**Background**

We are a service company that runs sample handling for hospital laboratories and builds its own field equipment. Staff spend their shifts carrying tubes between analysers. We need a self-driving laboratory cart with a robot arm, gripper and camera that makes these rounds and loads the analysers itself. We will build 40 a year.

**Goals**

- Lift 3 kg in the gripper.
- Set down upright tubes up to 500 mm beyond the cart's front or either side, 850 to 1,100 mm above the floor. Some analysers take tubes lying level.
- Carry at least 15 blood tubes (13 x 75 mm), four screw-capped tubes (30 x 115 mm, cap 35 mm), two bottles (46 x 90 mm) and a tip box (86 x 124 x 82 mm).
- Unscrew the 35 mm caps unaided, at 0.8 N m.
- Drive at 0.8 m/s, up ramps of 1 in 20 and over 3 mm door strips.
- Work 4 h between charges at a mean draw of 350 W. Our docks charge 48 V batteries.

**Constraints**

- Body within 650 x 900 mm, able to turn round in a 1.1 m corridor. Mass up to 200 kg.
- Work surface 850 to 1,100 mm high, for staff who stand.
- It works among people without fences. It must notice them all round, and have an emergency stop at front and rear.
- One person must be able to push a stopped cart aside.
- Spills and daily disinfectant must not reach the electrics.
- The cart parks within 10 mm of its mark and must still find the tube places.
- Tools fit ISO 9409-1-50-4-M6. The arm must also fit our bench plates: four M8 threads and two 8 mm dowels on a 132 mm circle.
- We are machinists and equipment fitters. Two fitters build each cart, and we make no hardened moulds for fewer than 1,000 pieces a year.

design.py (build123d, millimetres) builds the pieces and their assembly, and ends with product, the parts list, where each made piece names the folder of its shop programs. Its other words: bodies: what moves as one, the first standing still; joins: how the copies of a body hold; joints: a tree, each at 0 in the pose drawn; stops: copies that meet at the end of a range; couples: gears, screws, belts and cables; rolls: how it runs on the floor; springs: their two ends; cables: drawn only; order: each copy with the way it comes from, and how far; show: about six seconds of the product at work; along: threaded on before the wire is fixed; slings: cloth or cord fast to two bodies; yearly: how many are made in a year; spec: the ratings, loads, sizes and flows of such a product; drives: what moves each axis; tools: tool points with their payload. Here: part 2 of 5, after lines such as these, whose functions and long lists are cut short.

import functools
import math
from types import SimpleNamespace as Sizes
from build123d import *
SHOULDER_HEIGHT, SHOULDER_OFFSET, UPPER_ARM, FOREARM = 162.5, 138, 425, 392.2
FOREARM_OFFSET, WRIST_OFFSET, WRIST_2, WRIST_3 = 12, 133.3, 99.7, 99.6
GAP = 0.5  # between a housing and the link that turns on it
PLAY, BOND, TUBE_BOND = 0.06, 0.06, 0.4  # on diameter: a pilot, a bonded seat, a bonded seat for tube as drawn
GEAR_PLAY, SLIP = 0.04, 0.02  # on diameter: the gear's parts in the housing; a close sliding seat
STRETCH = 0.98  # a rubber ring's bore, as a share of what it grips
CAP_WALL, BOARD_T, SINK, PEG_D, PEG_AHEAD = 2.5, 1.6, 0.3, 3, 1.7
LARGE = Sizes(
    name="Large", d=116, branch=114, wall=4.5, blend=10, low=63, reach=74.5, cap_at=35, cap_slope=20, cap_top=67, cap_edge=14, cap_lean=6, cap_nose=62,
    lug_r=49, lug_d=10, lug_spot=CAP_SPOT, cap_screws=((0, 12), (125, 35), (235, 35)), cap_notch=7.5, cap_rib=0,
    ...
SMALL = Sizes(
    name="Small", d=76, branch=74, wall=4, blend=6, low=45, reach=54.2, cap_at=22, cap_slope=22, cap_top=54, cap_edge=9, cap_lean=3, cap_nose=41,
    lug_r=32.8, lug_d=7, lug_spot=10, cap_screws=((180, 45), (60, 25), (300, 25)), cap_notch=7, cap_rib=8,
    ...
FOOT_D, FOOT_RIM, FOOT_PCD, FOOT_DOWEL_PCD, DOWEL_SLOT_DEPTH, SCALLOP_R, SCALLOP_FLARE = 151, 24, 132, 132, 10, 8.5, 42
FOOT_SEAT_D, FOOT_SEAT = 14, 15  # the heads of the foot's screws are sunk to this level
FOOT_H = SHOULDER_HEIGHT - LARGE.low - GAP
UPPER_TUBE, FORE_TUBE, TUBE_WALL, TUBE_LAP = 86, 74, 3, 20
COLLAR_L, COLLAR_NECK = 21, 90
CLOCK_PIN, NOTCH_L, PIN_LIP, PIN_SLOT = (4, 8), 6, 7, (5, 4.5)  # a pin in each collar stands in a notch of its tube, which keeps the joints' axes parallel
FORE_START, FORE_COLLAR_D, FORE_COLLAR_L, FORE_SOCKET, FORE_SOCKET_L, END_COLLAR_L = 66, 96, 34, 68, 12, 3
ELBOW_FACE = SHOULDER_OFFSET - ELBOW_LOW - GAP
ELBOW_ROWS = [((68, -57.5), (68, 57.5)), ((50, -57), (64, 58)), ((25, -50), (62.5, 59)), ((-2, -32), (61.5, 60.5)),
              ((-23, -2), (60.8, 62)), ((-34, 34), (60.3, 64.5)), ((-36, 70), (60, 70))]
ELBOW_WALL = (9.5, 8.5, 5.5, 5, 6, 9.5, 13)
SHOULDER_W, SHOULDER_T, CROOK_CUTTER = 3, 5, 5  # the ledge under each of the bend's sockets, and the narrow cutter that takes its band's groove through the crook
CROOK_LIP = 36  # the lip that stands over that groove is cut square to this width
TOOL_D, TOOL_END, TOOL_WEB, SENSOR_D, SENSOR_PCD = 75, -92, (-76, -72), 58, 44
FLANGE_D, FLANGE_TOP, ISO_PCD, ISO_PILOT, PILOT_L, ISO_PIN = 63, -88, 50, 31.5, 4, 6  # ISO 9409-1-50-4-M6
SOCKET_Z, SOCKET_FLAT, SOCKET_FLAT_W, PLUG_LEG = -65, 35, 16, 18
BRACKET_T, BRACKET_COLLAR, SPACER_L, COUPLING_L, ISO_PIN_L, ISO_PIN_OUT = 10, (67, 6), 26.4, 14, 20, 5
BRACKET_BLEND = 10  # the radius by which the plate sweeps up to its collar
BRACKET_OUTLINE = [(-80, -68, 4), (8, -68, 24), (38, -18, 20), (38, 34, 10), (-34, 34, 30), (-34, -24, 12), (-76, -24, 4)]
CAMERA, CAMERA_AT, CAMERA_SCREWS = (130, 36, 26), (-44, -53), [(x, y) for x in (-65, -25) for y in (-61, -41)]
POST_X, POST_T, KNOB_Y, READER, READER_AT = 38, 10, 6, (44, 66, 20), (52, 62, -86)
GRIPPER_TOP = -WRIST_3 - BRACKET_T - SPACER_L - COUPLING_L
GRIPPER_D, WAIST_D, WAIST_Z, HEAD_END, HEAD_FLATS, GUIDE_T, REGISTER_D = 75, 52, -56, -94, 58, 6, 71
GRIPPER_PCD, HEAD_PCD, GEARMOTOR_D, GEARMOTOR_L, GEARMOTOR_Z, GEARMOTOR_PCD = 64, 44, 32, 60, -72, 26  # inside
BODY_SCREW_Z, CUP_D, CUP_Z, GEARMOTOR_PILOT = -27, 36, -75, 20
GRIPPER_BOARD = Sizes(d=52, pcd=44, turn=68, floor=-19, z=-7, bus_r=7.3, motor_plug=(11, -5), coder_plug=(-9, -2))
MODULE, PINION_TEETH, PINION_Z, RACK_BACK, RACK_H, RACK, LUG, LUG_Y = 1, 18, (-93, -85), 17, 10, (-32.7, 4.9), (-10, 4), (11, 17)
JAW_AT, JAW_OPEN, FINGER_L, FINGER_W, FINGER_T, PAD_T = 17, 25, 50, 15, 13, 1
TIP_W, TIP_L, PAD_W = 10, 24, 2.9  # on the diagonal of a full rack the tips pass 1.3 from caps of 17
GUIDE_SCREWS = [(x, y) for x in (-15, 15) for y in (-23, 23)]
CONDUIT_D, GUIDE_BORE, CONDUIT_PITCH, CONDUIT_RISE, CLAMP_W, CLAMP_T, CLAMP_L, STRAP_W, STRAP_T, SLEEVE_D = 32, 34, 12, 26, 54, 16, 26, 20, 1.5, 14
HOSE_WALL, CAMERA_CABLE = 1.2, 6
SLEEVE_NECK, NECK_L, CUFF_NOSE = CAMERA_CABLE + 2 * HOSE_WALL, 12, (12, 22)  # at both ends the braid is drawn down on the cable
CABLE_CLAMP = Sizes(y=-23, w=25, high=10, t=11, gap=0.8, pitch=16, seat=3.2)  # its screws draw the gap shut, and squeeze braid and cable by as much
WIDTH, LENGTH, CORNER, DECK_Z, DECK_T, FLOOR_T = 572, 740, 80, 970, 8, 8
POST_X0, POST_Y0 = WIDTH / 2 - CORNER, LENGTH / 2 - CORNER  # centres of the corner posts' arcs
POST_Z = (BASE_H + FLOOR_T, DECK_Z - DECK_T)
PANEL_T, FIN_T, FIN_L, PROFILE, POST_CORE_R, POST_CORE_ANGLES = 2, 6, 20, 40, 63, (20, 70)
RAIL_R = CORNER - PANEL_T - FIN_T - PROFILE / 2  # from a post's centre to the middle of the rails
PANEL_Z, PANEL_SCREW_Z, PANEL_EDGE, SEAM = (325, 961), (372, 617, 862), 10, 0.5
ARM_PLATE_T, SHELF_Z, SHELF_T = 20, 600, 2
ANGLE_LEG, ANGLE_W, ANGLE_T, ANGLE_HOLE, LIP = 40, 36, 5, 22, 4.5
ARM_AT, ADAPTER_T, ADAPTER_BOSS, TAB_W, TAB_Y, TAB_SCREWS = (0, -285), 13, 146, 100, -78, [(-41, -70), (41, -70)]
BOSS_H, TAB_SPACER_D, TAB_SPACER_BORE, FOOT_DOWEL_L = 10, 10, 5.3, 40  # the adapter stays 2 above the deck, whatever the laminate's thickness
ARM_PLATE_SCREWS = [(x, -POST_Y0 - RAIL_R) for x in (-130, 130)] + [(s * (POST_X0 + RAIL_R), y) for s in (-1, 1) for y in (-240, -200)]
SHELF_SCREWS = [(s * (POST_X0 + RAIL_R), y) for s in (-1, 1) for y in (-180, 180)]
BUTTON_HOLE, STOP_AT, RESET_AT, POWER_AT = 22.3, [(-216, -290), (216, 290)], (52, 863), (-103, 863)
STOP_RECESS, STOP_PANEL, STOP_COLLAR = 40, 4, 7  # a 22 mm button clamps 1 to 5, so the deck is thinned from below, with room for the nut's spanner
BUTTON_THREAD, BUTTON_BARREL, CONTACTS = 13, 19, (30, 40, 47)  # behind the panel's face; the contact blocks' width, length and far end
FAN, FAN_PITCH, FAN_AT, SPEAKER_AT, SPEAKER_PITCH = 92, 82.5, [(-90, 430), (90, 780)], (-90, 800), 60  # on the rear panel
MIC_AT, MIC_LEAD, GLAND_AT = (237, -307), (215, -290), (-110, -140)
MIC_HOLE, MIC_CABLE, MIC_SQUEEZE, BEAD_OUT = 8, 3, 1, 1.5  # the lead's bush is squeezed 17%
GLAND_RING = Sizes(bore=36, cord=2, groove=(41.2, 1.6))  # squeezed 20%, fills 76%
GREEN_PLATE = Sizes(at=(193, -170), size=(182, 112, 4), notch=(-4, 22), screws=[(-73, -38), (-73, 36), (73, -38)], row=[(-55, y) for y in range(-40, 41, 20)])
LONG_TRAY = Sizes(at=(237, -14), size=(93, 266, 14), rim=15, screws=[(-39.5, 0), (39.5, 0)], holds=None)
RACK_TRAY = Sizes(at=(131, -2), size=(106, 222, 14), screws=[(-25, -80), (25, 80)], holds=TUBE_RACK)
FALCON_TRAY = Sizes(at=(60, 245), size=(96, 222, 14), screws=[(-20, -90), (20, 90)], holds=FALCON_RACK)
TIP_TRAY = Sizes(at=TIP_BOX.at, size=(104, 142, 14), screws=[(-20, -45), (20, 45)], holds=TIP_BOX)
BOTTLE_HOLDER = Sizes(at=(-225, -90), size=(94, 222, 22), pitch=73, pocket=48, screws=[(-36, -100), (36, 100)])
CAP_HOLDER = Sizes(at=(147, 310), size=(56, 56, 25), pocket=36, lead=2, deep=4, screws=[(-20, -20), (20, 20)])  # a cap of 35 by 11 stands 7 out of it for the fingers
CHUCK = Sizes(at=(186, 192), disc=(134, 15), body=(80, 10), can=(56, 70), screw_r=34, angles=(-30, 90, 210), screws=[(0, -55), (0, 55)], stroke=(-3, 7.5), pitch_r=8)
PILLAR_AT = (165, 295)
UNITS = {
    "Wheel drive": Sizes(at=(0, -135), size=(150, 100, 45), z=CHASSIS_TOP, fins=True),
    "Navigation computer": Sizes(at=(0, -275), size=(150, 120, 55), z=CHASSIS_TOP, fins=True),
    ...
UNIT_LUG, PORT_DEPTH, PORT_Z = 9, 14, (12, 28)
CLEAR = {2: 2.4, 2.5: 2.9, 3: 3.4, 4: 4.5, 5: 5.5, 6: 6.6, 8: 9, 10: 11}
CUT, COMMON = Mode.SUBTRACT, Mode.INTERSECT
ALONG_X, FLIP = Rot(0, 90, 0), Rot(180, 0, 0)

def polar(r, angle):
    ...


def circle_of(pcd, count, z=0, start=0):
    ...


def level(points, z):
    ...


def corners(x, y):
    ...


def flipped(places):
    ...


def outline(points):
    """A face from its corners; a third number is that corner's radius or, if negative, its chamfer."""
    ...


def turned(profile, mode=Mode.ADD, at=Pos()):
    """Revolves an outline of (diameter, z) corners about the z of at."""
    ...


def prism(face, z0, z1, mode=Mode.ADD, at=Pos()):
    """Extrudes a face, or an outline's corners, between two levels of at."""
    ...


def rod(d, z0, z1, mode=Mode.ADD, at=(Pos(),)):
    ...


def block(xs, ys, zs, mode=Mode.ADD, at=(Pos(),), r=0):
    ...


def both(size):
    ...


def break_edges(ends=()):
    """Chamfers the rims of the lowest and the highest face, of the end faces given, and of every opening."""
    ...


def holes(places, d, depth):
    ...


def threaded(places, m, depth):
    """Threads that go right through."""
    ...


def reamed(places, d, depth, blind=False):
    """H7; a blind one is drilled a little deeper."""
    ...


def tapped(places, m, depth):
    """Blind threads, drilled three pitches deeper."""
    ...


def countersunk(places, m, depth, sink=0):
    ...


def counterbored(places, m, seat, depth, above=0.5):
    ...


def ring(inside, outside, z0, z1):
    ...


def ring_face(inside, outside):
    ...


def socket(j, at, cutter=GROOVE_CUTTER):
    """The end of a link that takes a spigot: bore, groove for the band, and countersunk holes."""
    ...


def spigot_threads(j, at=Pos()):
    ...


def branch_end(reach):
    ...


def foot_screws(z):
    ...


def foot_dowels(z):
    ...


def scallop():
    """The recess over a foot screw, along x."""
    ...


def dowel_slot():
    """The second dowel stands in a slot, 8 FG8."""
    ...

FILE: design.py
def make_foot():
    j, neck = LARGE, FOOT_H - LARGE.spigot_l
    with BuildPart() as foot:
        turned([(108, 0, -1), (FOOT_D, 0, -0.8), (FOOT_D, FOOT_RIM, 20), (j.d, neck - 3), (j.d, FOOT_H), (j.spigot - 6, FOOT_H), (j.spigot - 6, 60), (108, 30)])
        socket(j, Pos(0, 0, FOOT_H))
        for k in range(4):
            prism(scallop(), FOOT_RIM, FOOT_H, CUT, Rot(0, 0, 45 + 90 * k))
        rod(FOOT_SEAT_D, FOOT_SEAT, FOOT_RIM, CUT, foot_screws(0))
        holes(foot_screws(FOOT_SEAT), 8.5, FOOT_SEAT)
        reamed(flipped(foot_dowels(0)[:1]), 8, 10, blind=True)
        prism(dowel_slot(), 0, DOWEL_SLOT_DEPTH, CUT)
    return foot.part


def tube_pin(tube, z):
    """On a collar's lip, under the wall of its tube."""
    return Pos(tube / 2 - TUBE_WALL + 0.5, 0, z)


def notch():
    with BuildSketch() as slot:
        SlotOverall(2 * NOTCH_L, CLOCK_PIN[0] + SLIP)
    return slot.sketch


def notches(tube, ends):
    """Both lie on one line, on the tube's -x side."""
    for z in ends:
        prism(notch(), -TUBE_WALL - 1, 1, CUT, Pos(-tube / 2, 0, z) * Rot(0, -90, 0))


UPPER_PIN, FORE_PIN = tube_pin(UPPER_TUBE, COLLAR_L - TUBE_LAP), Rot(0, 0, 180) * tube_pin(FORE_TUBE, FORE_COLLAR_L - TUBE_LAP)
ELBOW_PIN = Pos(-(FORE_SOCKET + FORE_COLLAR_D) / 4, 0, 0)
WRIST_PLUG = FORE_TUBE - 2 * TUBE_WALL - TUBE_BOND
WRIST_PIN = Pos(-WRIST_PLUG / 2, 0, END_COLLAR_L + NOTCH_L / 2) * Rot(0, -90, 0)


def make_upper_arm_collar():
    j, seat, lip = LARGE, COLLAR_L - TUBE_LAP, UPPER_TUBE - 2 * PIN_LIP
    with BuildPart() as collar:
        turned([(j.spigot_bore, -j.spigot_l), (j.spigot - j.play, -j.spigot_l, -0.6), (j.spigot - j.play, GAP), (j.branch, GAP, -0.4), (j.branch, 3), (COLLAR_NECK + 1, COLLAR_L - 4, 4),
                (COLLAR_NECK, COLLAR_L), (UPPER_TUBE + TUBE_BOND, COLLAR_L, -0.5), (UPPER_TUBE + TUBE_BOND, seat), (lip, seat), (lip, seat - 4), (j.spigot_bore, seat - 4)])
        spigot_threads(j)
        reamed([UPPER_PIN], CLOCK_PIN[0], 4)
    return collar.part


UPPER_TUBE_Z = (LARGE.reach + COLLAR_L - TUBE_LAP, UPPER_ARM - LARGE.reach - COLLAR_L + TUBE_LAP)
FORE_TUBE_Z = (FORE_START + FORE_COLLAR_L - TUBE_LAP, FOREARM - SMALL.reach - END_COLLAR_L)


def make_upper_arm_tube():
    with BuildPart() as tube:
        rod(UPPER_TUBE, *UPPER_TUBE_Z)
        rod(UPPER_TUBE - 2 * TUBE_WALL, *UPPER_TUBE_Z, CUT)
        notches(UPPER_TUBE, UPPER_TUBE_Z)
    return tube.part


def make_forearm_tube():
    with BuildPart() as tube:
        rod(FORE_TUBE, *FORE_TUBE_Z)
        rod(FORE_TUBE - 2 * TUBE_WALL, *FORE_TUBE_Z, CUT)
        notches(FORE_TUBE, FORE_TUBE_Z)
    return tube.part


def elbow_body(hollow=False):
    """The forearm's bend, lofted through round sections; or the room inside it."""
    with BuildPart() as body:
        for (back, crook), wall in zip(ELBOW_ROWS, ELBOW_WALL):
            a, b = Vector(back[0], 0, back[1]), Vector(crook[0], 0, crook[1])
            with BuildSketch(Plane((a + b) / 2, x_dir=b - a, z_dir=(b - a).cross(Vector(0, 1, 0)))):
                Circle((b - a).length / 2 - wall * hollow)
        loft()
    return body.part


ELBOW_COLLAR = Pos(FOREARM_OFFSET, 0, FORE_START)
ELBOW_SOCKETS = [(branch_end(ELBOW_FACE), LARGE.spigot, LARGE.spigot_l), (ELBOW_COLLAR, FORE_SOCKET, FORE_SOCKET_L)]


def elbow_room(past=1):
    """The cored hollow of the bend. A full ring of metal stands in it round each socket, and the two rings join in the crook."""
    with BuildPart() as room:
        add(elbow_body(hollow=True))
        for at, d, deep in ELBOW_SOCKETS:
            core, back = d - 2 * SHOULDER_W, -deep - SHOULDER_T
            turned([(core, back, 2), (2 * d, back), (2 * d, deep), (core, deep)], CUT, at)
        for at, d, deep in ELBOW_SOCKETS:
            rod(d - 2 * SHOULDER_W, -deep, past, at=[at])
    return room.part


def pin_slot():
    """It clocks the collar, and leaves the centring to its spigot."""
    with BuildSketch() as slot:
        with Locations(ELBOW_PIN):
            SlotOverall(PIN_SLOT[0], CLOCK_PIN[0] + SLIP)
    return slot.sketch


def lip_ends():
    """What is milled away at both sides of the crook's lip, seen into the large socket."""
    with BuildSketch() as ends:
        Rectangle(LARGE.d, 2 * LARGE.d, align=(Align.MAX, Align.CENTER))
        Rectangle(2 * LARGE.d, CROOK_LIP, mode=CUT)
        Circle((LARGE.groove + CROOK_CUTTER) / 2, mode=CUT)
    return ends.sketch


def make_forearm_elbow():
    with BuildPart() as elbow:
        add(elbow_body())
        split(bisect_by=Plane.YZ.offset(ELBOW_FACE), keep=Keep.BOTTOM)
        split(bisect_by=Plane.XY.offset(FORE_START), keep=Keep.BOTTOM)
        add(elbow_room(), mode=CUT)
        socket(LARGE, branch_end(ELBOW_FACE), CROOK_CUTTER)
        prism(lip_ends(), -LARGE.spigot_l, 1, CUT, branch_end(ELBOW_FACE))
        turned([(0, 1), (FORE_SOCKET + 1.2, 1), (FORE_SOCKET + 1.2, 0), (FORE_SOCKET, -0.6), (FORE_SOCKET, -FORE_SOCKET_L), (0, -FORE_SOCKET_L)], CUT, ELBOW_COLLAR)
        prism(pin_slot(), -PIN_SLOT[1], 0, CUT, ELBOW_COLLAR)
    return elbow.part


def make_forearm_collar():
    seat, bore = FORE_COLLAR_L - TUBE_LAP, FORE_TUBE - 2 * PIN_LIP
    with BuildPart() as collar:
        turned([(bore, 0.5 - FORE_SOCKET_L), (FORE_SOCKET - BOND, 0.5 - FORE_SOCKET_L, -0.6), (FORE_SOCKET - BOND, 0), (FORE_COLLAR_D, 0, -0.4), (FORE_COLLAR_D, 13, 8),
                (FORE_TUBE + 5, FORE_COLLAR_L - 5, 8), (FORE_TUBE + 4, FORE_COLLAR_L), (FORE_TUBE + TUBE_BOND, FORE_COLLAR_L, -0.5), (FORE_TUBE + TUBE_BOND, seat), (bore, seat)])
        reamed([FORE_PIN, ELBOW_PIN * FLIP], CLOCK_PIN[0], 4, blind=True)
    return collar.part


def make_wrist_collar():
    j, plug = SMALL, WRIST_PLUG
    with BuildPart() as collar:
        turned([(j.spigot_bore, -j.spigot_l), (j.spigot - j.play, -j.spigot_l, -0.6), (j.spigot - j.play, GAP), (j.d, GAP, -0.4), (j.d, END_COLLAR_L, -0.4), (plug, END_COLLAR_L),
                (plug, END_COLLAR_L + TUBE_LAP, -0.6), (plug - 6, END_COLLAR_L + TUBE_LAP), (plug - 6, 3), (j.spigot_bore, 0)])
        spigot_threads(j)
        reamed([WRIST_PIN], CLOCK_PIN[0], 5)
    return collar.part


# ---------------------------------------------------------------- Tool flange, camera and gripper
TOOL_MOUTH = Pos(0, 0, -SMALL.low - GAP)
TOOL_SOCKET = Pos(0, -SOCKET_FLAT, SOCKET_Z) * Rot(90, 0, 0)
BRACKET_Z = (-WRIST_3 - BRACKET_T, -WRIST_3)
SPACER_Z = (BRACKET_Z[0] - SPACER_L, BRACKET_Z[0])
KNOB_AT = Pos(POST_X, KNOB_Y, sum(BRACKET_Z) / 2) * ALONG_X
POST_PIN = KNOB_AT * Pos(0, 12, 0)
READER_SCREWS = [Pos(POST_X + POST_T / 2, READER_AT[1] - READER[1] / 2, READER_AT[2] + z) * Rot(90, 0, 0) for z in (-1, 6)]
POST_Y, POST_TOP = (CABLE_CLAMP.y - CABLE_CLAMP.w / 2, READER_AT[1] - READER[1] / 2), BRACKET_Z[1] + 4
CLAMP_AT = Pos(POST_X + POST_T, CABLE_CLAMP.y, (BRACKET_Z[0] + POST_TOP) / 2)  # on the post's face
BLEND_RUN = math.sqrt(BRACKET_BLEND ** 2 - (BRACKET_BLEND - BRACKET_COLLAR[1]) ** 2)
COUPLING_LEAD = Rot(0, 0, -22) * Pos(GRIPPER_D / 2, 0, GRIPPER_TOP + COUPLING_L / 2) * ALONG_X


def iso_screws(z):
    return flipped(circle_of(ISO_PCD, 4, z, 45))


def iso_pin(z):
    """Two dowels on this line clock bracket, spacer and coupling to the flange."""
    return Pos(0, ISO_PCD / 2, z)


def flange_screws(z):
    return flipped(circle_of(SENSOR_PCD - 2, 4, z, 22.5))


def make_tool_housing():
    j, mouth = SMALL, TOOL_MOUTH.position.Z
    with BuildPart() as housing:
        turned([(j.spigot - 5, mouth), (TOOL_D, mouth), (TOOL_D, TOOL_END, -1), (FLANGE_D + 1, TOOL_END), (FLANGE_D + 1, TOOL_WEB[0]), (20, TOOL_WEB[0]), (20, TOOL_WEB[1]), (j.spigot - 5, TOOL_WEB[1])])
        socket(j, TOOL_MOUTH)
        block(both(40), both(SOCKET_FLAT_W), (0, 5), CUT, [TOOL_SOCKET])  # the flat round the tool socket
        threaded([TOOL_SOCKET], 8, 6)
        holes(circle_of(SENSOR_PCD, 4, TOOL_WEB[1], 45), CLEAR[4], 4)
    return housing.part


def make_force_sensor():
    """Six-axis, with the tool's input and output electronics in its middle"""
    with BuildPart() as sensor:
        turned([(0, TOOL_WEB[0] + 3), (19.9, TOOL_WEB[0] + 3, -0.4), (19.9, TOOL_WEB[0]), (SENSOR_D, TOOL_WEB[0]), (SENSOR_D, FLANGE_TOP + 7), (SENSOR_D - 5, FLANGE_TOP + 7), (SENSOR_D - 5, FLANGE_TOP + 5),
                (SENSOR_D, FLANGE_TOP + 5), (SENSOR_D, FLANGE_TOP), (19.96, FLANGE_TOP), (19.96, FLANGE_TOP - 2, -0.4), (0, FLANGE_TOP - 2)])
        holes(circle_of(SENSOR_PCD, 4, TOOL_WEB[0], 45), 4, 7)
        holes(flange_screws(FLANGE_TOP), 4, 7)
    return sensor.part


def make_tool_flange():
    face = -WRIST_3
    with BuildPart() as flange:
        turned([(20, FLANGE_TOP, -0.4), (FLANGE_D, FLANGE_TOP), (FLANGE_D, face, -0.6), (ISO_PILOT, face, -0.5), (ISO_PILOT, face + 6), (20, face + 6)])
        threaded(iso_screws(face), 6, FLANGE_TOP - face)
        reamed([iso_pin(face) * FLIP], ISO_PIN, 6.5, blind=True)
        counterbored(flange_screws(face), 4, 5.6, FLANGE_TOP - face)
    return flange.part


def make_tool_socket():
    with BuildPart() as body:
        rod(8, -7, 6)
        with BuildSketch():
            RegularPolygon(5, 6, major_radius=False)
        extrude(amount=2.5)
        rod(5.5, 1, 6, CUT)
    return body.part


def make_tool_plug():
    with BuildPart() as plug:
        rod(5.5, 1.5, 6)
        rod(9.5, 6, 13)
        block(both(10), (-PLUG_LEG, 5), (13, 23), r=2.5)
    return plug.part


def make_camera_bracket():
    (z0, z1), (collar, high) = BRACKET_Z, BRACKET_COLLAR
    with BuildPart() as bracket:
        prism(BRACKET_OUTLINE, z0, z1 + high)
        prism(ring_face(collar + 2 * BLEND_RUN, 4 * collar), z1, z1 + high, CUT)
        with Locations((0, 0, z1 + BRACKET_BLEND)):
            Torus(collar / 2 + BLEND_RUN, BRACKET_BLEND, mode=CUT)
        turned([(0, z1), (FLANGE_D + 0.2, z1), (FLANGE_D + 0.2, z1 + high - 0.5), (FLANGE_D + 2.2, z1 + high + 0.5), (0, z1 + high + 0.5)], CUT)
        turned([(0, z1), (ISO_PILOT - PLAY, z1), (ISO_PILOT - PLAY, z1 + PILOT_L, -0.5), (0, z1 + PILOT_L)])
        rod(ISO_PILOT, z0, z0 + PILOT_L, CUT)
        holes(iso_screws(z0), CLEAR[6], BRACKET_T)
        reamed([iso_pin(z1)], ISO_PIN, BRACKET_T)
        counterbored(level(CAMERA_SCREWS, z1), 3, 3.5, BRACKET_T)
        tapped([KNOB_AT], 5, 9)
        reamed([POST_PIN], 4, 5.5, blind=True)
    return bracket.part


def make_camera():
    (x, y), (length, width, high), top = CAMERA_AT, CAMERA, BRACKET_Z[0]
    with BuildPart() as camera:
        block(both(length), both(width), (top - high, top), at=[Pos(x, y)], r=3)
        holes(level(CAMERA_SCREWS, top), 3, 7)
        holes(flipped(level([(x + dx, y) for dx in (-45, -15, 15, 45)], top - high)), 16, 2)  # two lenses, projector and colour eye
    return camera.part


def make_camera_plug():
    with BuildPart() as plug:
        with BuildSketch():
            RegularPolygon(7, 6, major_radius=False)
        extrude(amount=4)
        rod(12, 4, 11)
    return plug.part


def cable_clamp_screws(x):
    return [CLAMP_AT * Pos(x, y) * ALONG_X for y in both(CABLE_CLAMP.pitch)]


def make_reader_post():
    """It holds the code reader behind the knob, and the cable clamp ahead of it."""
    (front, back), under, top = POST_Y, BRACKET_Z[0], READER_AT[2] + 12
    with BuildPart() as post:
        prism([(front, under, 2), (-12, under, 4.5), (-4, under - 8, 6), (back - 4, under - 8, 6), (back, BRACKET_Z[1]), (back, top, 2), (back - 14, top, 2),
               (back - 14, POST_TOP, 4.5), (front, POST_TOP, 2)], POST_X, POST_X + POST_T, at=Plane.YZ.location)
        holes([KNOB_AT * Pos(0, 0, POST_T)], CLEAR[5], POST_T)
        reamed([POST_PIN * Pos(0, 0, POST_T)], 4, POST_T)
        holes([at * Pos(0, 0, 14) for at in READER_SCREWS], CLEAR[3], 14)
        threaded(cable_clamp_screws(0), 3, POST_T)
    return post.part


def make_knob():
    with BuildPart() as knob:
        turned([(0, -POST_T - 8), (5, -POST_T - 8, -0.5), (5, 0), (12, 0), (12, 5), (30, 6, 1), (30, 13, 2), (16, 13), (14, 11), (0, 11)])
    return knob.part


def make_code_reader():
    (x, y, z), (width, length, high) = READER_AT, READER
    with BuildPart() as reader:
        block(both(width), both(length), both(high), at=[Pos(x, y, z)], r=3)
        block(both(width - 6), both(length - 6), (high / 2 - 3, high / 2), CUT, [Pos(x, y, z)], 2)
        block(both(24), both(14), (-high / 2, 1.5 - high / 2), CUT, [Pos(x, y + 15, z)], 2)  # its window looks down
        holes(READER_SCREWS, 3, 7)
    return reader.part


def make_tool_spacer():
    z0, z1 = SPACER_Z
    with BuildPart() as spacer:
        turned([(22, z1 + 3.5), (ISO_PILOT - PLAY, z1 + 3.5, -0.5), (ISO_PILOT - PLAY, z1), (FLANGE_D, z1, -0.6), (FLANGE_D, z0, -0.6), (ISO_PILOT, z0, -0.5), (ISO_PILOT, z0 + PILOT_L), (22, z0 + PILOT_L)])
        holes(iso_screws(z0), CLEAR[6], SPACER_L)
        reamed([iso_pin(z1)], ISO_PIN, SPACER_L)
    return spacer.part


def make_coupling():
    z0, z1 = GRIPPER_TOP, SPACER_Z[0]
    with BuildPart() as coupling:
        turned([(0, z1 + 3.5), (ISO_PILOT - PLAY, z1 + 3.5, -0.5), (ISO_PILOT - PLAY, z1), (GRIPPER_D, z1, -1), (GRIPPER_D, z0), (REGISTER_D, z0, -0.4), (REGISTER_D, z0 + 2), (34, z0 + 2), (34, z0 + 11), (0, z0 + 11)])
        counterbored(iso_screws(z0 + 2), 6, 7, COUPLING_L - 2)
        threaded(flipped(circle_of(GRIPPER_PCD, 4, z0 + 2)), 4, COUPLING_L - 2)
        holes([COUPLING_LEAD], 6, 22)
        reamed([iso_pin(z1)], ISO_PIN, ISO_PIN_OUT + 0.5, blind=True)
    return coupling.part


# The gripper's levels are from the coupling's face
def gripper_board_screws(z):
    return circle_of(GRIPPER_BOARD.pcd, 2, z, GRIPPER_BOARD.turn)


def gearmotor_screws(z):
    return flipped(circle_of(GEARMOTOR_PCD, 2, z, 60))


def head_recess():
    """The recess for the head of a screw that holds the body to the coupling, along x."""
    r = GRIPPER_PCD / 2 - 4.5
    return outline([(r, 4.5, 4.4), (r, -4.5, 4.4), (GRIPPER_D, -4.5), (GRIPPER_D, 4.5)])


def make_gripper_body():
    """Its cup carries the gearmotor, which is plugged into the board on the bench."""
    bore, floor = GEARMOTOR_D + 0.5, GRIPPER_BOARD.floor
    with BuildPart() as body:
        turned([(54, 2), (REGISTER_D - PLAY, 2, -0.4), (REGISTER_D - PLAY, -0.3), (GRIPPER_D, -0.3), (GRIPPER_D, -33, 14), (WAIST_D, -46, 12), (WAIST_D, WAIST_Z), (CUP_D - PLAY, WAIST_Z),
                (CUP_D - PLAY, CUP_Z, -0.6), (GEARMOTOR_PILOT, CUP_Z), (GEARMOTOR_PILOT, GEARMOTOR_Z, -0.3), (bore, GEARMOTOR_Z), (bore, floor, -0.6), (54, floor)])
        for angle in range(0, 360, 90):
            prism(head_recess(), WAIST_Z, BODY_SCREW_Z, CUT, Rot(0, 0, angle))
        holes(circle_of(GRIPPER_PCD, 4, 2), CLEAR[4], 2 - BODY_SCREW_Z)
        holes(gearmotor_screws(CUP_Z), CLEAR[3], GEARMOTOR_Z - CUP_Z)
        tapped(flipped(circle_of(HEAD_PCD, 4, WAIST_Z)), 4, 9)
        tapped(gripper_board_screws(floor), 2.5, 7.5)
    return body.part


def make_gripper_board():
    with BuildPart() as board:
        rod(GRIPPER_BOARD.d, 0, BOARD_T)
        holes(circle_of(GRIPPER_BOARD.pcd, 2, BOARD_T), 2.7, BOARD_T)
    return board.part


def make_board_spacer():
    return ring(2.7, 5, 0, GRIPPER_BOARD.z - GRIPPER_BOARD.floor)


PITCH_R = MODULE * PINION_TEETH / 2
RACK_TOP, RACK_WAY = HEAD_END + RACK_H, (PITCH_R - MODULE - 0.1, RACK_BACK + 0.05)
FLAT_HOLES = [Rot(0, 0, a) * Pos(x, -HEAD_FLATS / 2, HEAD_END + 16) * Rot(90, 0, 0) for a in (0, 180) for x in (-9, 9)]


def make_gripper_head():
    with BuildPart() as head:
        turned([(CUP_D, WAIST_Z, -0.6), (WAIST_D, WAIST_Z), (WAIST_D, -63, 10), (GRIPPER_D, -73, 14), (GRIPPER_D, HEAD_END),
                (21, HEAD_END), (21, RACK_TOP), (14, RACK_TOP), (14, CUP_Z - 3.5), (CUP_D, CUP_Z - 3.5)])
        block(both(GRIPPER_D), (HEAD_FLATS / 2, GRIPPER_D), (HEAD_END, WAIST_Z), CUT, [Pos(), Rot(0, 0, 180)])
        block(both(2 * GRIPPER_D), RACK_WAY, (HEAD_END, RACK_TOP), CUT, [Pos(), Rot(0, 0, 180)])  # the racks' ways
        counterbored(flipped(circle_of(HEAD_PCD, 4, HEAD_END)), 4, 6, 40)
        tapped(flipped(level(GUIDE_SCREWS, HEAD_END)), 3, 7)
        tapped(FLAT_HOLES, 3, 4)
        holes([PINION_SCREW * Pos(0, 0, GRIPPER_D / 2 - PINION_HUB[0] / 2)], 4, GRIPPER_D / 2 - 5)  # for the key to the set screw
    return head.part


def make_jaw_guide():
    """Closes the racks' ways; the ends of its slots stop the jaws."""
    z0 = HEAD_END - GUIDE_T
    with BuildPart() as guide:
        rod(GRIPPER_D, z0, HEAD_END)
        block(both(GRIPPER_D), (HEAD_FLATS / 2, GRIPPER_D), (z0, HEAD_END), CUT, [Pos(), Rot(0, 0, 180)])
        block((LUG[0], LUG[1] + JAW_OPEN), (LUG_Y[0] - 0.1, LUG_Y[1] + 0.1), (z0, HEAD_END), CUT, [Pos(), Rot(0, 0, 180)], 2.6)
        countersunk(flipped(level(GUIDE_SCREWS, z0)), 3, GUIDE_T)
    return guide.part


def make_gripper_motor():
    with BuildPart() as motor:
        turned([(6.2, -2), (GEARMOTOR_PILOT - GEAR_PLAY, -2, -0.3), (GEARMOTOR_PILOT - GEAR_PLAY, 0), (GEARMOTOR_D, 0), (GEARMOTOR_D, 28), (GEARMOTOR_D - 2, 28), (GEARMOTOR_D - 2, GEARMOTOR_L, -1),
                (0, GEARMOTOR_L), (0, 8), (6.2, 8)])
        holes(gearmotor_screws(0), 3, 6)
    return motor.part


def make_gripper_motor_shaft():
    with BuildPart() as shaft:
        turned([(0, 7.9), (SHAFT_D, 7.9), (SHAFT_D, PINION_Z[0] - GEARMOTOR_Z, -0.4), (0, PINION_Z[0] - GEARMOTOR_Z)])
        block((SHAFT_FLAT, SHAFT_D), both(SHAFT_D), (-3, -25), CUT, [Rot(0, 0, SET_SCREW_ANGLE)])
    return shaft.part


PINION_HUB = (13, PINION_Z[1] + 8)
SHAFT_D, SHAFT_FLAT, SET_SCREW_ANGLE = 6, 2.5, -30
PINION_SCREW = Rot(0, 0, SET_SCREW_ANGLE) * Pos(PINION_HUB[0] / 2, 0, PINION_Z[1] + 4) * ALONG_X
BACKLASH, SLIDE = 0.08, 0.05
RACK_STEP = math.pi * MODULE
RACK_GAPS = [(k + 0.5) * RACK_STEP - JAW_AT for k in range(-5, 7)]  # a tooth stands opposite the pinion's middle


def pinion_bore():
    """Its flat takes the torque; the set screw holds the pinion along the shaft."""
    with BuildSketch() as bore:
        Circle(SHAFT_D / 2 + 0.01)
        with Locations(Rot(0, 0, SET_SCREW_ANGLE) * Pos(SHAFT_FLAT + 0.01, 0)):
            Rectangle(SHAFT_D, SHAFT_D, align=(Align.MIN, Align.CENTER), mode=CUT)
    return bore.sketch

def make_pinion():
    base, root, tip = PITCH_R * math.cos(math.radians(20)), PITCH_R - 1.25 * MODULE, PITCH_R + MODULE
    involute = lambda r: math.degrees(math.tan(a := math.acos(min(base / r, 1))) - a)
    half = lambda r: 90 / PINION_TEETH - math.degrees(BACKLASH / 2 / PITCH_R) + involute(PITCH_R) - involute(r)
    radii = [base + (tip - base) * k / 4 for k in range(5)]
    with BuildPart() as pinion:
        with BuildSketch(Plane.XY.offset(PINION_Z[0])):
            with BuildLine():
                for k in range(PINION_TEETH):
                    a = 360 * k / PINION_TEETH
                    Line(polar(root, a - half(base)), polar(base, a - half(base)))
                    Spline(*[polar(r, a - half(r)) for r in radii])
                    RadiusArc(polar(tip, a - half(tip)), polar(tip, a + half(tip)), -tip)
                    Spline(*[polar(r, a + half(r)) for r in radii[::-1]])
                    Line(polar(base, a + half(base)), polar(root, a + half(base)))
                    RadiusArc(polar(root, a + half(base)), polar(root, a + 360 / PINION_TEETH - half(base)), -root)
            make_face()
        extrude(amount=PINION_Z[1] - PINION_Z[0])
        rod(PINION_HUB[0], PINION_Z[1], PINION_HUB[1])
        prism(pinion_bore(), PINION_Z[0], PINION_HUB[1], CUT)
        threaded([PINION_SCREW], 3, 4)
    return pinion.part


LUG_END = HEAD_END - GUIDE_T - 2.3
FINGER_SCREWS = [(x, sum(LUG_Y) / 2) for x in (LUG[0] + 3.5, LUG[1] - 3.5)]


def make_rack():
    """Its x is counted from the gripping face."""
    flank = math.tan(math.radians(20))
    with BuildPart() as rack:
        block(RACK, (PITCH_R - MODULE, RACK_BACK), (HEAD_END + SLIDE, RACK_TOP - SLIDE))
        block(LUG, LUG_Y, (LUG_END, HEAD_END + SLIDE), r=2.6)
        width = lambda depth: RACK_STEP / 4 + BACKLASH / 2 - depth * flank
        gap = outline([(s * width(depth), PITCH_R + depth) for s, depth in ((-1, -1.2 * MODULE), (1, -1.2 * MODULE), (1, 1.25 * MODULE), (-1, 1.25 * MODULE))])
        for x in RACK_GAPS:
            prism(gap, HEAD_END, RACK_TOP, CUT, Pos(x, 0))
        tapped(flipped(level(FINGER_SCREWS, LUG_END)), 3, 7)
    return rack.part


FINGER_TOP = HEAD_END - GUIDE_T - 0.3
FINGER_FOOT, FINGER_TIP = FINGER_TOP - 8, HEAD_END - GUIDE_T - FINGER_L
FINGER_BACK = [(FINGER_T, FINGER_TIP + TIP_L + 6), (9, FINGER_TIP + TIP_L, 10), (8, FINGER_TIP)]
FINGER_SLOT, FINGER_GROOVE = (LUG_Y[0] - 0.02, LUG_Y[1] + 0.02), (4, 1.5)


def make_finger():
    with BuildPart() as finger:
        prism([(PAD_T, FINGER_TOP), (FINGER_T, FINGER_TOP), *FINGER_BACK, (PAD_T, FINGER_TIP)], *both(FINGER_W), at=Plane.XZ.location)
        prism([(0, FINGER_TOP), (LUG_Y[1] + 3, FINGER_TOP), (LUG_Y[1] + 3, FINGER_FOOT), (FINGER_W / 2, FINGER_FOOT, 3.2), (FINGER_W / 2, FINGER_FOOT - 6), (0, FINGER_FOOT - 6)], PAD_T, FINGER_T, at=Plane.YZ.location)
        for s in (-1, 1):
            prism([(s * TIP_W / 2, FINGER_TIP), (s * TIP_W / 2, FINGER_TIP + TIP_L + 3, 3.2), (s * FINGER_W, FINGER_TIP + TIP_L + 3), (s * FINGER_W, FINGER_TIP)], 0, FINGER_T, CUT, Plane.YZ.location)
        block((LUG[0], PAD_T), (FINGER_W / 2 + 0.5, LUG_Y[1] + 3), (FINGER_FOOT, FINGER_TOP))
        block((LUG[0], FINGER_T), FINGER_SLOT, (LUG_END, FINGER_TOP), CUT)  # keyed on the rack's lug
        block((0, PAD_T + FINGER_GROOVE[1]), both(FINGER_GROOVE[0]), (FINGER_TIP, FINGER_TOP), CUT)  # a tube centres itself in this groove
        holes(flipped(level(FINGER_SCREWS, FINGER_FOOT)), CLEAR[3], 8)
    return finger.part


def make_finger_pad():
    with BuildPart() as pad:
        block(both(PAD_W), both(TIP_L - 2), (0, PAD_T))
    return pad.part


# ---------------------------------------------------------------- Conduit
def conduit_way(bore, at=Pos()):
    """Its mouths are flared, so that the ribs don't catch."""
    half = [(bore, CLAMP_T / 2 - 3), (bore + 3, CLAMP_T / 2), (bore + 3, CLAMP_L), (0, CLAMP_L)]
    turned(half + [(d, -z) for d, z in half[::-1]], CUT, at)


def make_conduit_saddle(tube, bore):
    """It sits on a tube along z and carries the conduit along x from it; the strap runs through its slot."""
    axis = tube / 2 + CONDUIT_RISE
    with BuildPart() as saddle:
        block((tube / 2 - 3, tube / 2 + 8), both(28), both(CLAMP_L))
        prism([(tube / 2 + 7, -14), (tube / 2 + 12, -CLAMP_W / 2), (axis - 0.3, -CLAMP_W / 2), (axis - 0.3, CLAMP_W / 2), (tube / 2 + 12, CLAMP_W / 2), (tube / 2 + 7, 14)], *both(CLAMP_T))
        rod(tube, -CLAMP_L, CLAMP_L, CUT)
        conduit_way(bore, Pos(axis, 0))
        block((tube / 2 + 3, tube / 2 + 3.3 + STRAP_T), both(30), both(STRAP_W + 1), CUT)
        holes(clamp_screws(axis - 0.3), 2.4, 11)
    return saddle.part


def clamp_screws(x):
    return [Pos(x, y, 0) * ALONG_X for y in both(CLAMP_W - 10)]


def make_conduit_clip(bore):
    with BuildPart() as clip:
        prism([(0.3, -CLAMP_W / 2), (20, -CLAMP_W / 2, 2), (20, CLAMP_W / 2, 2), (0.3, CLAMP_W / 2)], *both(CLAMP_T))
        conduit_way(bore)
        counterbored(clamp_screws(20), 3, 3.2, 21)
    return clip.part


def make_clamp_screw():
    with BuildPart() as screw:
        turned([(0, 2.4), (5.6, 2.4, 1.2), (5.6, 0), (2.9, 0), (2.9, -23), (0, -25)])
    return screw.part


def make_strap(tube, tail):
    """Its end is drawn through a buckle and laid back on it."""
    with BuildPart() as strap:
        for grow, mode in ((STRAP_T, Mode.ADD), (0, CUT)):
            r, bar = tube / 2 + grow, (tube / 2 + 3 + grow, 14.2 + grow / 3)
            touch = math.degrees(math.atan2(bar[1], bar[0]) + math.acos(r / math.hypot(*bar)))
            with BuildSketch():
                with BuildLine():
                    ThreePointArc(polar(r, touch), (-r, 0), polar(r, -touch))
                    Polyline(polar(r, -touch), (bar[0], -bar[1]), bar, polar(r, touch))
                make_face()
            extrude(amount=STRAP_W / 2, both=True, mode=mode)
        for start, arc, high, (z0, z1) in ((tail[0], tail[1] - tail[0], 2 * STRAP_T, (-STRAP_W / 2 - 2, STRAP_W / 2 - 2)), (tail[0] - 8, 10, 3 * STRAP_T, both(STRAP_W + 5))):
            section = outline([(tube / 2 + r, z) for r, z in ((STRAP_T / 2, z0), (high, z0), (high, z1), (STRAP_T / 2, z1))])
            revolve(Rot(0, 0, start) * (Plane.XZ * section), Axis.Z, arc)
    return strap.part


def run(*stops):
    """A curve through points. A Location among them is a clamp, which it passes straight along that z."""
    edges, last, points = [], None, []
    for k, stop in enumerate(stops):
        if not isinstance(stop, Location):
            points.append(stop)
            continue
        way = Plane(stop).z_dir
        enter, leave = stop.position + way * (-9 if k else 0.2), stop.position + way * (9 if k < len(stops) - 1 else -0.2)
        if last:
            edges.append(Edge.make_spline([last[0], *points, enter], [last[1], way], scale=False))
        edges.append(Edge.make_line(enter, leave))
        last, points = (leave, way), []
    return Wire(edges)


def hose(path, stations):
    """A thin-walled hose along a path; stations are (share of its length, radius)."""
    planes, across = [], Plane(origin=path @ 0, z_dir=path % 0).x_dir
    for u, r in stations:
        along = path % u
        across = (across - along * across.dot(along)).normalized()
        planes.append((Plane(path @ u, x_dir=across, z_dir=along), r))
    outside, inside = ([Wire.make_circle(r - wall, plane) for plane, r in planes] for wall in (0, HOSE_WALL))
    ends = [Face(outside[k], [inside[k]]) for k in (0, -1)]
    return Solid(Shell([*Shell.make_loft(outside, ruled=True).faces(), *Shell.make_loft(inside, ruled=True).faces(), *ends])).fix()


def make_conduit(stops):
    path, r = run(*stops), CONDUIT_D / 2
    count, rib = round(path.length / CONDUIT_PITCH), [(0, r - 1.8), (0.14, r), (0.78, r - 0.2)]
    return hose(path, [((k + share) / count, radius) for k in range(count) for share, radius in rib] + [(1, rib[0][1])])


def make_cable_sleeve(stops):
    path = run(*stops)
    count = round(path.length / 4)
    flare = lambda k: min(max(min(k, count - k) * path.length / count / NECK_L - 1, 0), 1)
    return hose(path, [(k / count, (SLEEVE_NECK + flare(k) * (SLEEVE_D - SLEEVE_NECK)) / 2) for k in range(count + 1)])


def make_conduit_cuff():
    """Shrunk on the conduit's last rib, and on braid and cable together: it leads the conduit's drag into the braid."""
    with BuildPart() as cuff:
        turned([(STRETCH * CONDUIT_D, -8), (CONDUIT_D + 3, -8), (CONDUIT_D + 3, 4, 4), (SLEEVE_NECK + 4, 17, 3), (SLEEVE_NECK + 4, CUFF_NOSE[1]),
                (STRETCH * SLEEVE_NECK, CUFF_NOSE[1]), (STRETCH * SLEEVE_NECK, CUFF_NOSE[0]), (STRETCH * CONDUIT_D, 1)])
    return cuff.part


def make_cable_clamp():
    """The strain relief at the tool: it presses braid and cable on the reader post, so that the plugs bear no pull."""
    size, r = CABLE_CLAMP, SLEEVE_NECK / 2
    back = size.gap + size.t
    with BuildPart() as clamp:
        prism([(size.gap, -size.w / 2), (back, -size.w / 2, 1), (back, size.w / 2, 1), (size.gap, size.w / 2)], *both(size.high), at=CLAMP_AT)
        block((0, r), both(SLEEVE_NECK), both(size.high), CUT, [CLAMP_AT])
        mouth = [(SLEEVE_NECK, size.high / 2 - 0.6), (SLEEVE_NECK + 1.2, size.high / 2), (0, size.high / 2)]
        turned(mouth + [(d, -z) for d, z in mouth[::-1]], CUT, CLAMP_AT * Pos(r, 0))
        counterbored(cable_clamp_screws(back), 3, size.seat, size.t)
    return clamp.part


def make_deck_gland():
    with BuildPart() as gland:
        turned([(26, -DECK_T), (32, -DECK_T), (32, 0), (60, 0), (60, 4, 1), (41, 4, 2), (40, 26, 1), (CONDUIT_D, 26), (CONDUIT_D, 4), (26, 4)])
        prism(ring_face(GLAND_RING.bore, GLAND_RING.groove[0]), 0, GLAND_RING.groove[1], CUT)
        holes(circle_of(51, 2, 4), CLEAR[4], 4)
    return gland.part


# ---------------------------------------------------------------- Cabinet
def slot(at):
    """The 8 slot of a 40 profile, cut in from a face that looks along the y of at."""
    half = [(4, 1), (4, -LIP), (10, -LIP), (10, -7), (4.5, -12.25)]
    add(at * outline(half + [(-x, y) for x, y in half[::-1]]), mode=CUT)


def rail_section():
    with BuildSketch() as section:
        RectangleRounded(PROFILE, PROFILE, 4)
        for k in range(4):
            slot(Rot(0, 0, 90 * k) * Pos(0, PROFILE / 2))
        with GridLocations(29.5, 29.5, 2, 2):
            RectangleRounded(5.5, 5.5, 1.5, mode=CUT)
        Circle(3.4, mode=CUT)
    return section.sketch


def post_section():
    """A quarter ring with a slot for each rail and a fin for each panel."""
    inside, fin = RAIL_R - ANGLE_W / 2, CORNER - PANEL_T - FIN_T / 2
    cores = [polar(POST_CORE_R, a) for a in POST_CORE_ANGLES]
    with BuildSketch() as void:
        Circle(CORNER - 3)
        Circle(inside + 3, mode=CUT)
        add(outline([(15.5, 15.5), (CORNER, 15.5), (CORNER, CORNER), (15.5, CORNER)]), mode=COMMON)
        with Locations(*cores):
            Circle(7.5, mode=CUT)
    with BuildSketch() as section:
        Circle(CORNER)
        Circle(inside, mode=CUT)
        Rectangle(CORNER, CORNER, align=Align.MIN, mode=COMMON)
        for turn, x, y in ((0, fin, -FIN_L / 2), (90, -FIN_L / 2, fin)):
            with Locations((x, y)):
                Rectangle(FIN_T, FIN_L, rotation=turn)
        slot(Pos(RAIL_R, 0) * Rot(0, 0, 180))
        slot(Pos(0, RAIL_R) * Rot(0, 0, 90))
        add(void.sketch, mode=CUT)
        with Locations((71.5, 7.75), (7.75, 71.5), (RAIL_R - 13.5, 7.75), (7.75, RAIL_R - 13.5)):
            Circle(2, mode=CUT)
        with Locations(*cores):
            Circle(3.4, mode=CUT)
    return section.sketch


def post_screws():
    return [(sx * (POST_X0 + x), sy * (POST_Y0 + y)) for sx, sy in corners(1, 1) for x, y in (polar(POST_CORE_R, a) for a in POST_CORE_ANGLES)]


def make_corner_post():
    cores, face = [polar(POST_CORE_R, a) for a in POST_CORE_ANGLES], CORNER - PANEL_T
    with BuildPart() as post:
        prism(post_section(), *POST_Z)
        threaded(level(cores, POST_Z[1]) + flipped(level(cores, POST_Z[0])), 8, 16)
        threaded([Pos(face, -PANEL_EDGE, z) * ALONG_X for z in PANEL_SCREW_Z] + [Pos(-PANEL_EDGE, face, z) * Rot(-90, 0, 0) for z in PANEL_SCREW_Z], 5, FIN_T)
    return post.part


def make_rail(length):
    with BuildPart() as rail:
        prism(rail_section(), *both(length - 0.4))
    return rail.part


def make_slot_nut():
    """Its shoulders bear under the slot's lips at z = 0; the slot runs along x."""
    half = [(3.9, 1.2), (3.9, 0), (6.75, 0), (6.75, -3), (3.5, -7.5)]
    with BuildPart() as nut:
        prism(half + [(-y, z) for y, z in half[::-1]], *both(22), at=Plane.YZ.location)
        holes([Pos(0, 0, 1.2)], 6, 9)
    return nut.part


def make_angle_bracket():
    """In the corner between a post (x = 0) and the underside of a rail (z = 0)."""
    with BuildPart() as bracket:
        prism([(0, 0), (ANGLE_LEG, 0), (ANGLE_LEG, -ANGLE_T), (ANGLE_T, -ANGLE_LEG), (0, -ANGLE_LEG)], *both(ANGLE_W), at=Plane.XZ.location)
        block((ANGLE_T, ANGLE_LEG), both(30), (-ANGLE_LEG, -ANGLE_T), CUT)
        holes([Pos(ANGLE_HOLE, 0, 0), Pos(ANGLE_T, 0, -ANGLE_HOLE) * ALONG_X], CLEAR[6], ANGLE_T)
    return bracket.part


def unit_screws(name):
    unit = UNITS[name]
    return [(unit.at[0] + s * (unit.size[0] / 2 + UNIT_LUG), unit.at[1]) for s in (-1, 1)]


def unit_holes(z):
    return [spot for name, unit in UNITS.items() if unit.z == z for spot in unit_screws(name)]


HATCH = ((-60, 60), (-70, 30))  # the cables' way from base to cabinet


def make_floor_plate():
    with BuildPart() as plate:
        block(both(WIDTH), both(LENGTH), (0, FLOOR_T), r=CORNER)
        block(both(400), (HATCH[1][0], 240), (0, FLOOR_T), CUT, r=30)
        break_edges()
        countersunk(flipped(level(post_screws(), 0)), 8, FLOOR_T)
        holes(level(corners(*PILLAR_AT), FLOOR_T), CLEAR[8], FLOOR_T)
        threaded(level(unit_holes(POST_Z[0]), FLOOR_T), 5, FLOOR_T)
    return plate.part


SHELF_SLOT, SLOT_R = ((-40, 160), (-20, 30)), 12
RISERS, ARM_RISER = [(96 - 12 * (k // 2), -10 + 14 * (k % 2)) for k in range(16)], (-12, 18)  # the cables' lanes through the shelf and both hatches


def make_shelf():
    x, y, clear = POST_X0 + RAIL_R + 12, POST_Y0 + RAIL_R + 12, 4
    with BuildPart() as shelf:
        block(both(2 * x), both(2 * y), (0, SHELF_T))
        for sx, sy in corners(1, 1):  # round the posts
            block((sx * (POST_X0 - 36), sx * WIDTH), (sy * (POST_Y0 - clear), sy * LENGTH), (0, SHELF_T), CUT, r=8)
        block(*SHELF_SLOT, (0, SHELF_T), CUT, r=SLOT_R)
        holes(level(SHELF_SCREWS, SHELF_T), CLEAR[6], SHELF_T)
        holes(level(unit_holes(SHELF_Z + SHELF_T), SHELF_T), 6.4, SHELF_T)
    return shelf.part


def make_cable_entry():
    """Fills the shelf's slot, and takes the weight of each cable that hangs through it."""
    with BuildPart() as entry:
        for grow, levels in ((0.1, (-6, 0)), (5, (0, 3))):
            block(*[(a - grow, b + grow) for a, b in SHELF_SLOT], levels, r=SLOT_R + grow)
        holes(level([*RISERS, ARM_RISER], 3), 6.2, 9)
    return entry.part


def make_clinch_nut():
    with BuildPart() as nut:
        turned([(5, -0.9), (6.4, -0.9), (6.4, 0), (8.7, 0), (8.7, 2), (5, 2)])
    return nut.part


FIXTURES = (GREEN_PLATE, LONG_TRAY, RACK_TRAY, FALCON_TRAY, TIP_TRAY, BOTTLE_HOLDER, CAP_HOLDER, CHUCK)
FIXTURE_SCREWS = [(f.at[0] + x, f.at[1] + y) for f in FIXTURES for x, y in f.screws]


def make_arm_plate():
    (ax, ay), x, front, back = ARM_AT, POST_X0 + RAIL_R + 16, -POST_Y0 - RAIL_R - 19, -184
    with BuildPart() as plate:
        prism([(-180, front, 5), (180, front, 5), (180, -256, 15), (x, -256, 5), (x, back, 5), (-x, back, 5), (-x, -256, 5), (-180, -256, 15)], 0, ARM_PLATE_T)
        top = Pos(ax, ay, ARM_PLATE_T)
        holes([top], 50, ARM_PLATE_T)
        threaded([top * at for at in foot_screws(0)], 8, ARM_PLATE_T)
        threaded([top * at for at in level(TAB_SCREWS, 0)], 5, ARM_PLATE_T)
        reamed([top * foot_dowels(0)[0]], 8, ARM_PLATE_T)
        prism(dowel_slot(), -DOWEL_SLOT_DEPTH, 0, CUT, top)
        counterbored(level(ARM_PLATE_SCREWS, ARM_PLATE_T), 6, 10, ARM_PLATE_T)
        holes(level([spot for spot in FIXTURE_SCREWS if spot[1] < back], ARM_PLATE_T), 5, 2)  # under the tips of the deck's screws
    return plate.part


def adapter_outline(grow=0):
    r, x, y = FOOT_D / 2 + grow, TAB_W / 2 + grow, TAB_Y - grow
    with BuildSketch() as top:
        Circle(r)
        add(outline([(-x, y, 5 + grow), (x, y, 5 + grow), (x, 0), (-x, 0)]))
        fillet([v for v in top.vertices() if abs(math.hypot(v.X, v.Y) - r) < 0.01 and v.Y < -1], 12 - grow)
    return top.sketch


def make_deck_sealant():
    """A bead that fills the gap under the adapter's rim. It runs round boss and spacers, and takes up the laminate's tolerance."""
    with BuildPart() as bead:
        prism(adapter_outline(BEAD_OUT), DECK_T - BOSS_H, 0)
        prism(adapter_outline((ADAPTER_BOSS - FOOT_D) / 2), DECK_T - BOSS_H, 0, CUT)
    return bead.part


def make_adapter_plate():
    """Its boss reaches through the deck, so that the arm stands on the arm plate alone; the foot's dowels go through into that plate."""
    with BuildPart() as plate:
        prism(adapter_outline(), 0, ADAPTER_T)
        rod(ADAPTER_BOSS, -BOSS_H, 0)
        holes([Pos(0, 0, ADAPTER_T)], 50, ADAPTER_T + BOSS_H)
        holes(foot_screws(ADAPTER_T), CLEAR[8], ADAPTER_T + BOSS_H)
        reamed(foot_dowels(ADAPTER_T), 8, ADAPTER_T + BOSS_H)
        holes(level(TAB_SCREWS, ADAPTER_T), CLEAR[5], ADAPTER_T)
    return plate.part


def make_tab_spacer():
    with BuildPart() as sleeve:
        turned([(TAB_SPACER_BORE, 0, -0.15), (TAB_SPACER_D, 0, -0.2), (TAB_SPACER_D, BOSS_H, -0.2), (TAB_SPACER_BORE, BOSS_H, -0.15)])
    return sleeve.part


def make_deck_rest():
    with BuildPart() as rest:
        turned([(0, 0), (20, 0, -0.5), (20, ARM_PLATE_T, -0.5), (0, ARM_PLATE_T)])
        counterbored([Pos(0, 0, ARM_PLATE_T)], 6, 10, ARM_PLATE_T)
    return rest.part


def make_deck():
    with BuildPart() as deck:
        block(both(WIDTH), both(LENGTH), (-DECK_T, 0), r=CORNER)
        holes([Pos(*ARM_AT)], ADAPTER_BOSS + 1, DECK_T)
        holes([Pos(*ARM_AT) * at for at in level(TAB_SCREWS, 0)], TAB_SPACER_D + 1, DECK_T)
        holes([Pos(*CHUCK.at)], CHUCK.can[0] + 1, DECK_T)
        countersunk(level(post_screws(), 0), 8, DECK_T)
        holes(flipped(level(STOP_AT, -DECK_T)), STOP_RECESS, DECK_T - STOP_PANEL)
        holes(level(STOP_AT, 0), BUTTON_HOLE, STOP_PANEL)
        holes([Pos(*GLAND_AT)], 32.5, DECK_T)
        holes([Pos(*MIC_LEAD)], MIC_HOLE, DECK_T)
        threaded([Pos(*GLAND_AT) * at for at in circle_of(51, 2)] + level(FIXTURE_SCREWS, 0), 4, DECK_T)
    return deck.part


def panel_screws(span):
    return [(s * (span / 2 - PANEL_EDGE), z) for s in (-1, 1) for z in PANEL_SCREW_Z]


def grille(at, d):
    with BuildSketch(Plane(Pos(*at))) as slots:
        for y in range(-int(d // 18) * 9, int(d // 2), 9):
            with Locations((0, y)):
                SlotOverall(2 * math.sqrt(max((d / 2) ** 2 - y * y, 49)), 5)
    return slots.sketch


def panel(span, grilles=()):
    """A panel seen from outside: x across, y up, its outer face at z = 0."""
    block(both(span - 2 * SEAM), PANEL_Z, (-PANEL_T, 0), r=1.5)
    for slots in grilles:
        prism(slots, -PANEL_T, 0, CUT)
    break_edges()
    holes(level(panel_screws(span), 0), CLEAR[5], PANEL_T)


def make_front_panel():
    with BuildPart() as sheet:
        panel(2 * POST_X0)
        holes([Pos(*RESET_AT), Pos(*POWER_AT)], BUTTON_HOLE, PANEL_T)
    return sheet.part


def make_side_panel():
    with BuildPart() as sheet:
        panel(2 * POST_Y0)
    return sheet.part


def make_rear_panel():
    openings = [(at, FAN - 6, FAN_PITCH) for at in FAN_AT] + [(SPEAKER_AT, 58, SPEAKER_PITCH)]
    with BuildPart() as sheet:
        panel(2 * POST_X0, [grille(at, d) for at, d, _ in openings])
        for at, _, pitch in openings:
            holes([Pos(*at) * spot for spot in level(corners(pitch / 2, pitch / 2), 0)], CLEAR[4], PANEL_T)
    return sheet.part


def make_fan():
    with BuildPart() as fan:
        block(both(FAN), both(FAN), (-25, 0), r=5)
        rod(FAN - 4, -25, 0, CUT)
        rod(34, -24, -2)
        block(both(FAN - 2), both(5), (-25, -22), at=[Rot(0, 0, 0), Rot(0, 0, 90)])
        with PolarLocations(28, 7):
            with Locations(Pos(0, 0, -11) * Rot(35, 0, 0)):
                Box(26, 22, 1.2)
        holes(level(corners(FAN_PITCH / 2, FAN_PITCH / 2), 0), 4, 25)
    return fan.part


def make_speaker():
    with BuildPart() as speaker:
        block(both(72), both(72), (-6, 0), r=7)
        turned([(0, -6), (60, -6), (36, -20), (36, -32), (0, -32)])
        turned([(0, 0), (58, 0), (20, -12), (0, -9)], CUT)
        holes(level(corners(SPEAKER_PITCH / 2, SPEAKER_PITCH / 2), 0), 4, 6)
    return speaker.part


def make_unit(name):
    """A bought box with two lugs, and a row of sockets on its back"""
    length, width, high = UNITS[name].size
    with BuildPart() as unit:
        block(both(length), both(width), (0, high), r=4)
        block(both(length + 4 * UNIT_LUG), both(30), (0, 3), r=4)
        holes(level([(s * (length / 2 + UNIT_LUG), 0) for s in (-1, 1)], 3), CLEAR[5], 3)
        block(both(length - 30), (width / 2, width / 2 + PORT_DEPTH), PORT_Z)
        if UNITS[name].fins:
            with Locations((0, 0, high)), GridLocations(0, 10, 1, width // 10 - 1):
                Box(length, 6, 20, mode=CUT)
    return unit.part


def make_button_body(collar):
    """A 22 mm button's fixed part, with its own panel seal: the panel's face is z = 0."""
    with BuildPart() as body:
        turned([(0, -BUTTON_BARREL), (20, -BUTTON_BARREL, -0.5), (20, -BUTTON_THREAD), (22, -BUTTON_THREAD), (22, 0), (29.5, 0), (29.5, collar, -1), (20, collar), (20, 1), (0, 1)])
    return body.part


def make_contacts(blocks):
    """A carrier for up to three contact blocks; it clips on the barrel from behind, once the nut is on."""
    width, length, end = CONTACTS
    with BuildPart() as contacts:
        block(both(width), both(width), (-BUTTON_BARREL, -BUTTON_THREAD), r=2)
        block(both(blocks * width / 3), both(length), (-end, -BUTTON_BARREL), r=1)
        rod(20, -BUTTON_BARREL, -BUTTON_THREAD, CUT)
    return contacts.part


def make_button_nut():
    return ring(22, 29, -5, 0)
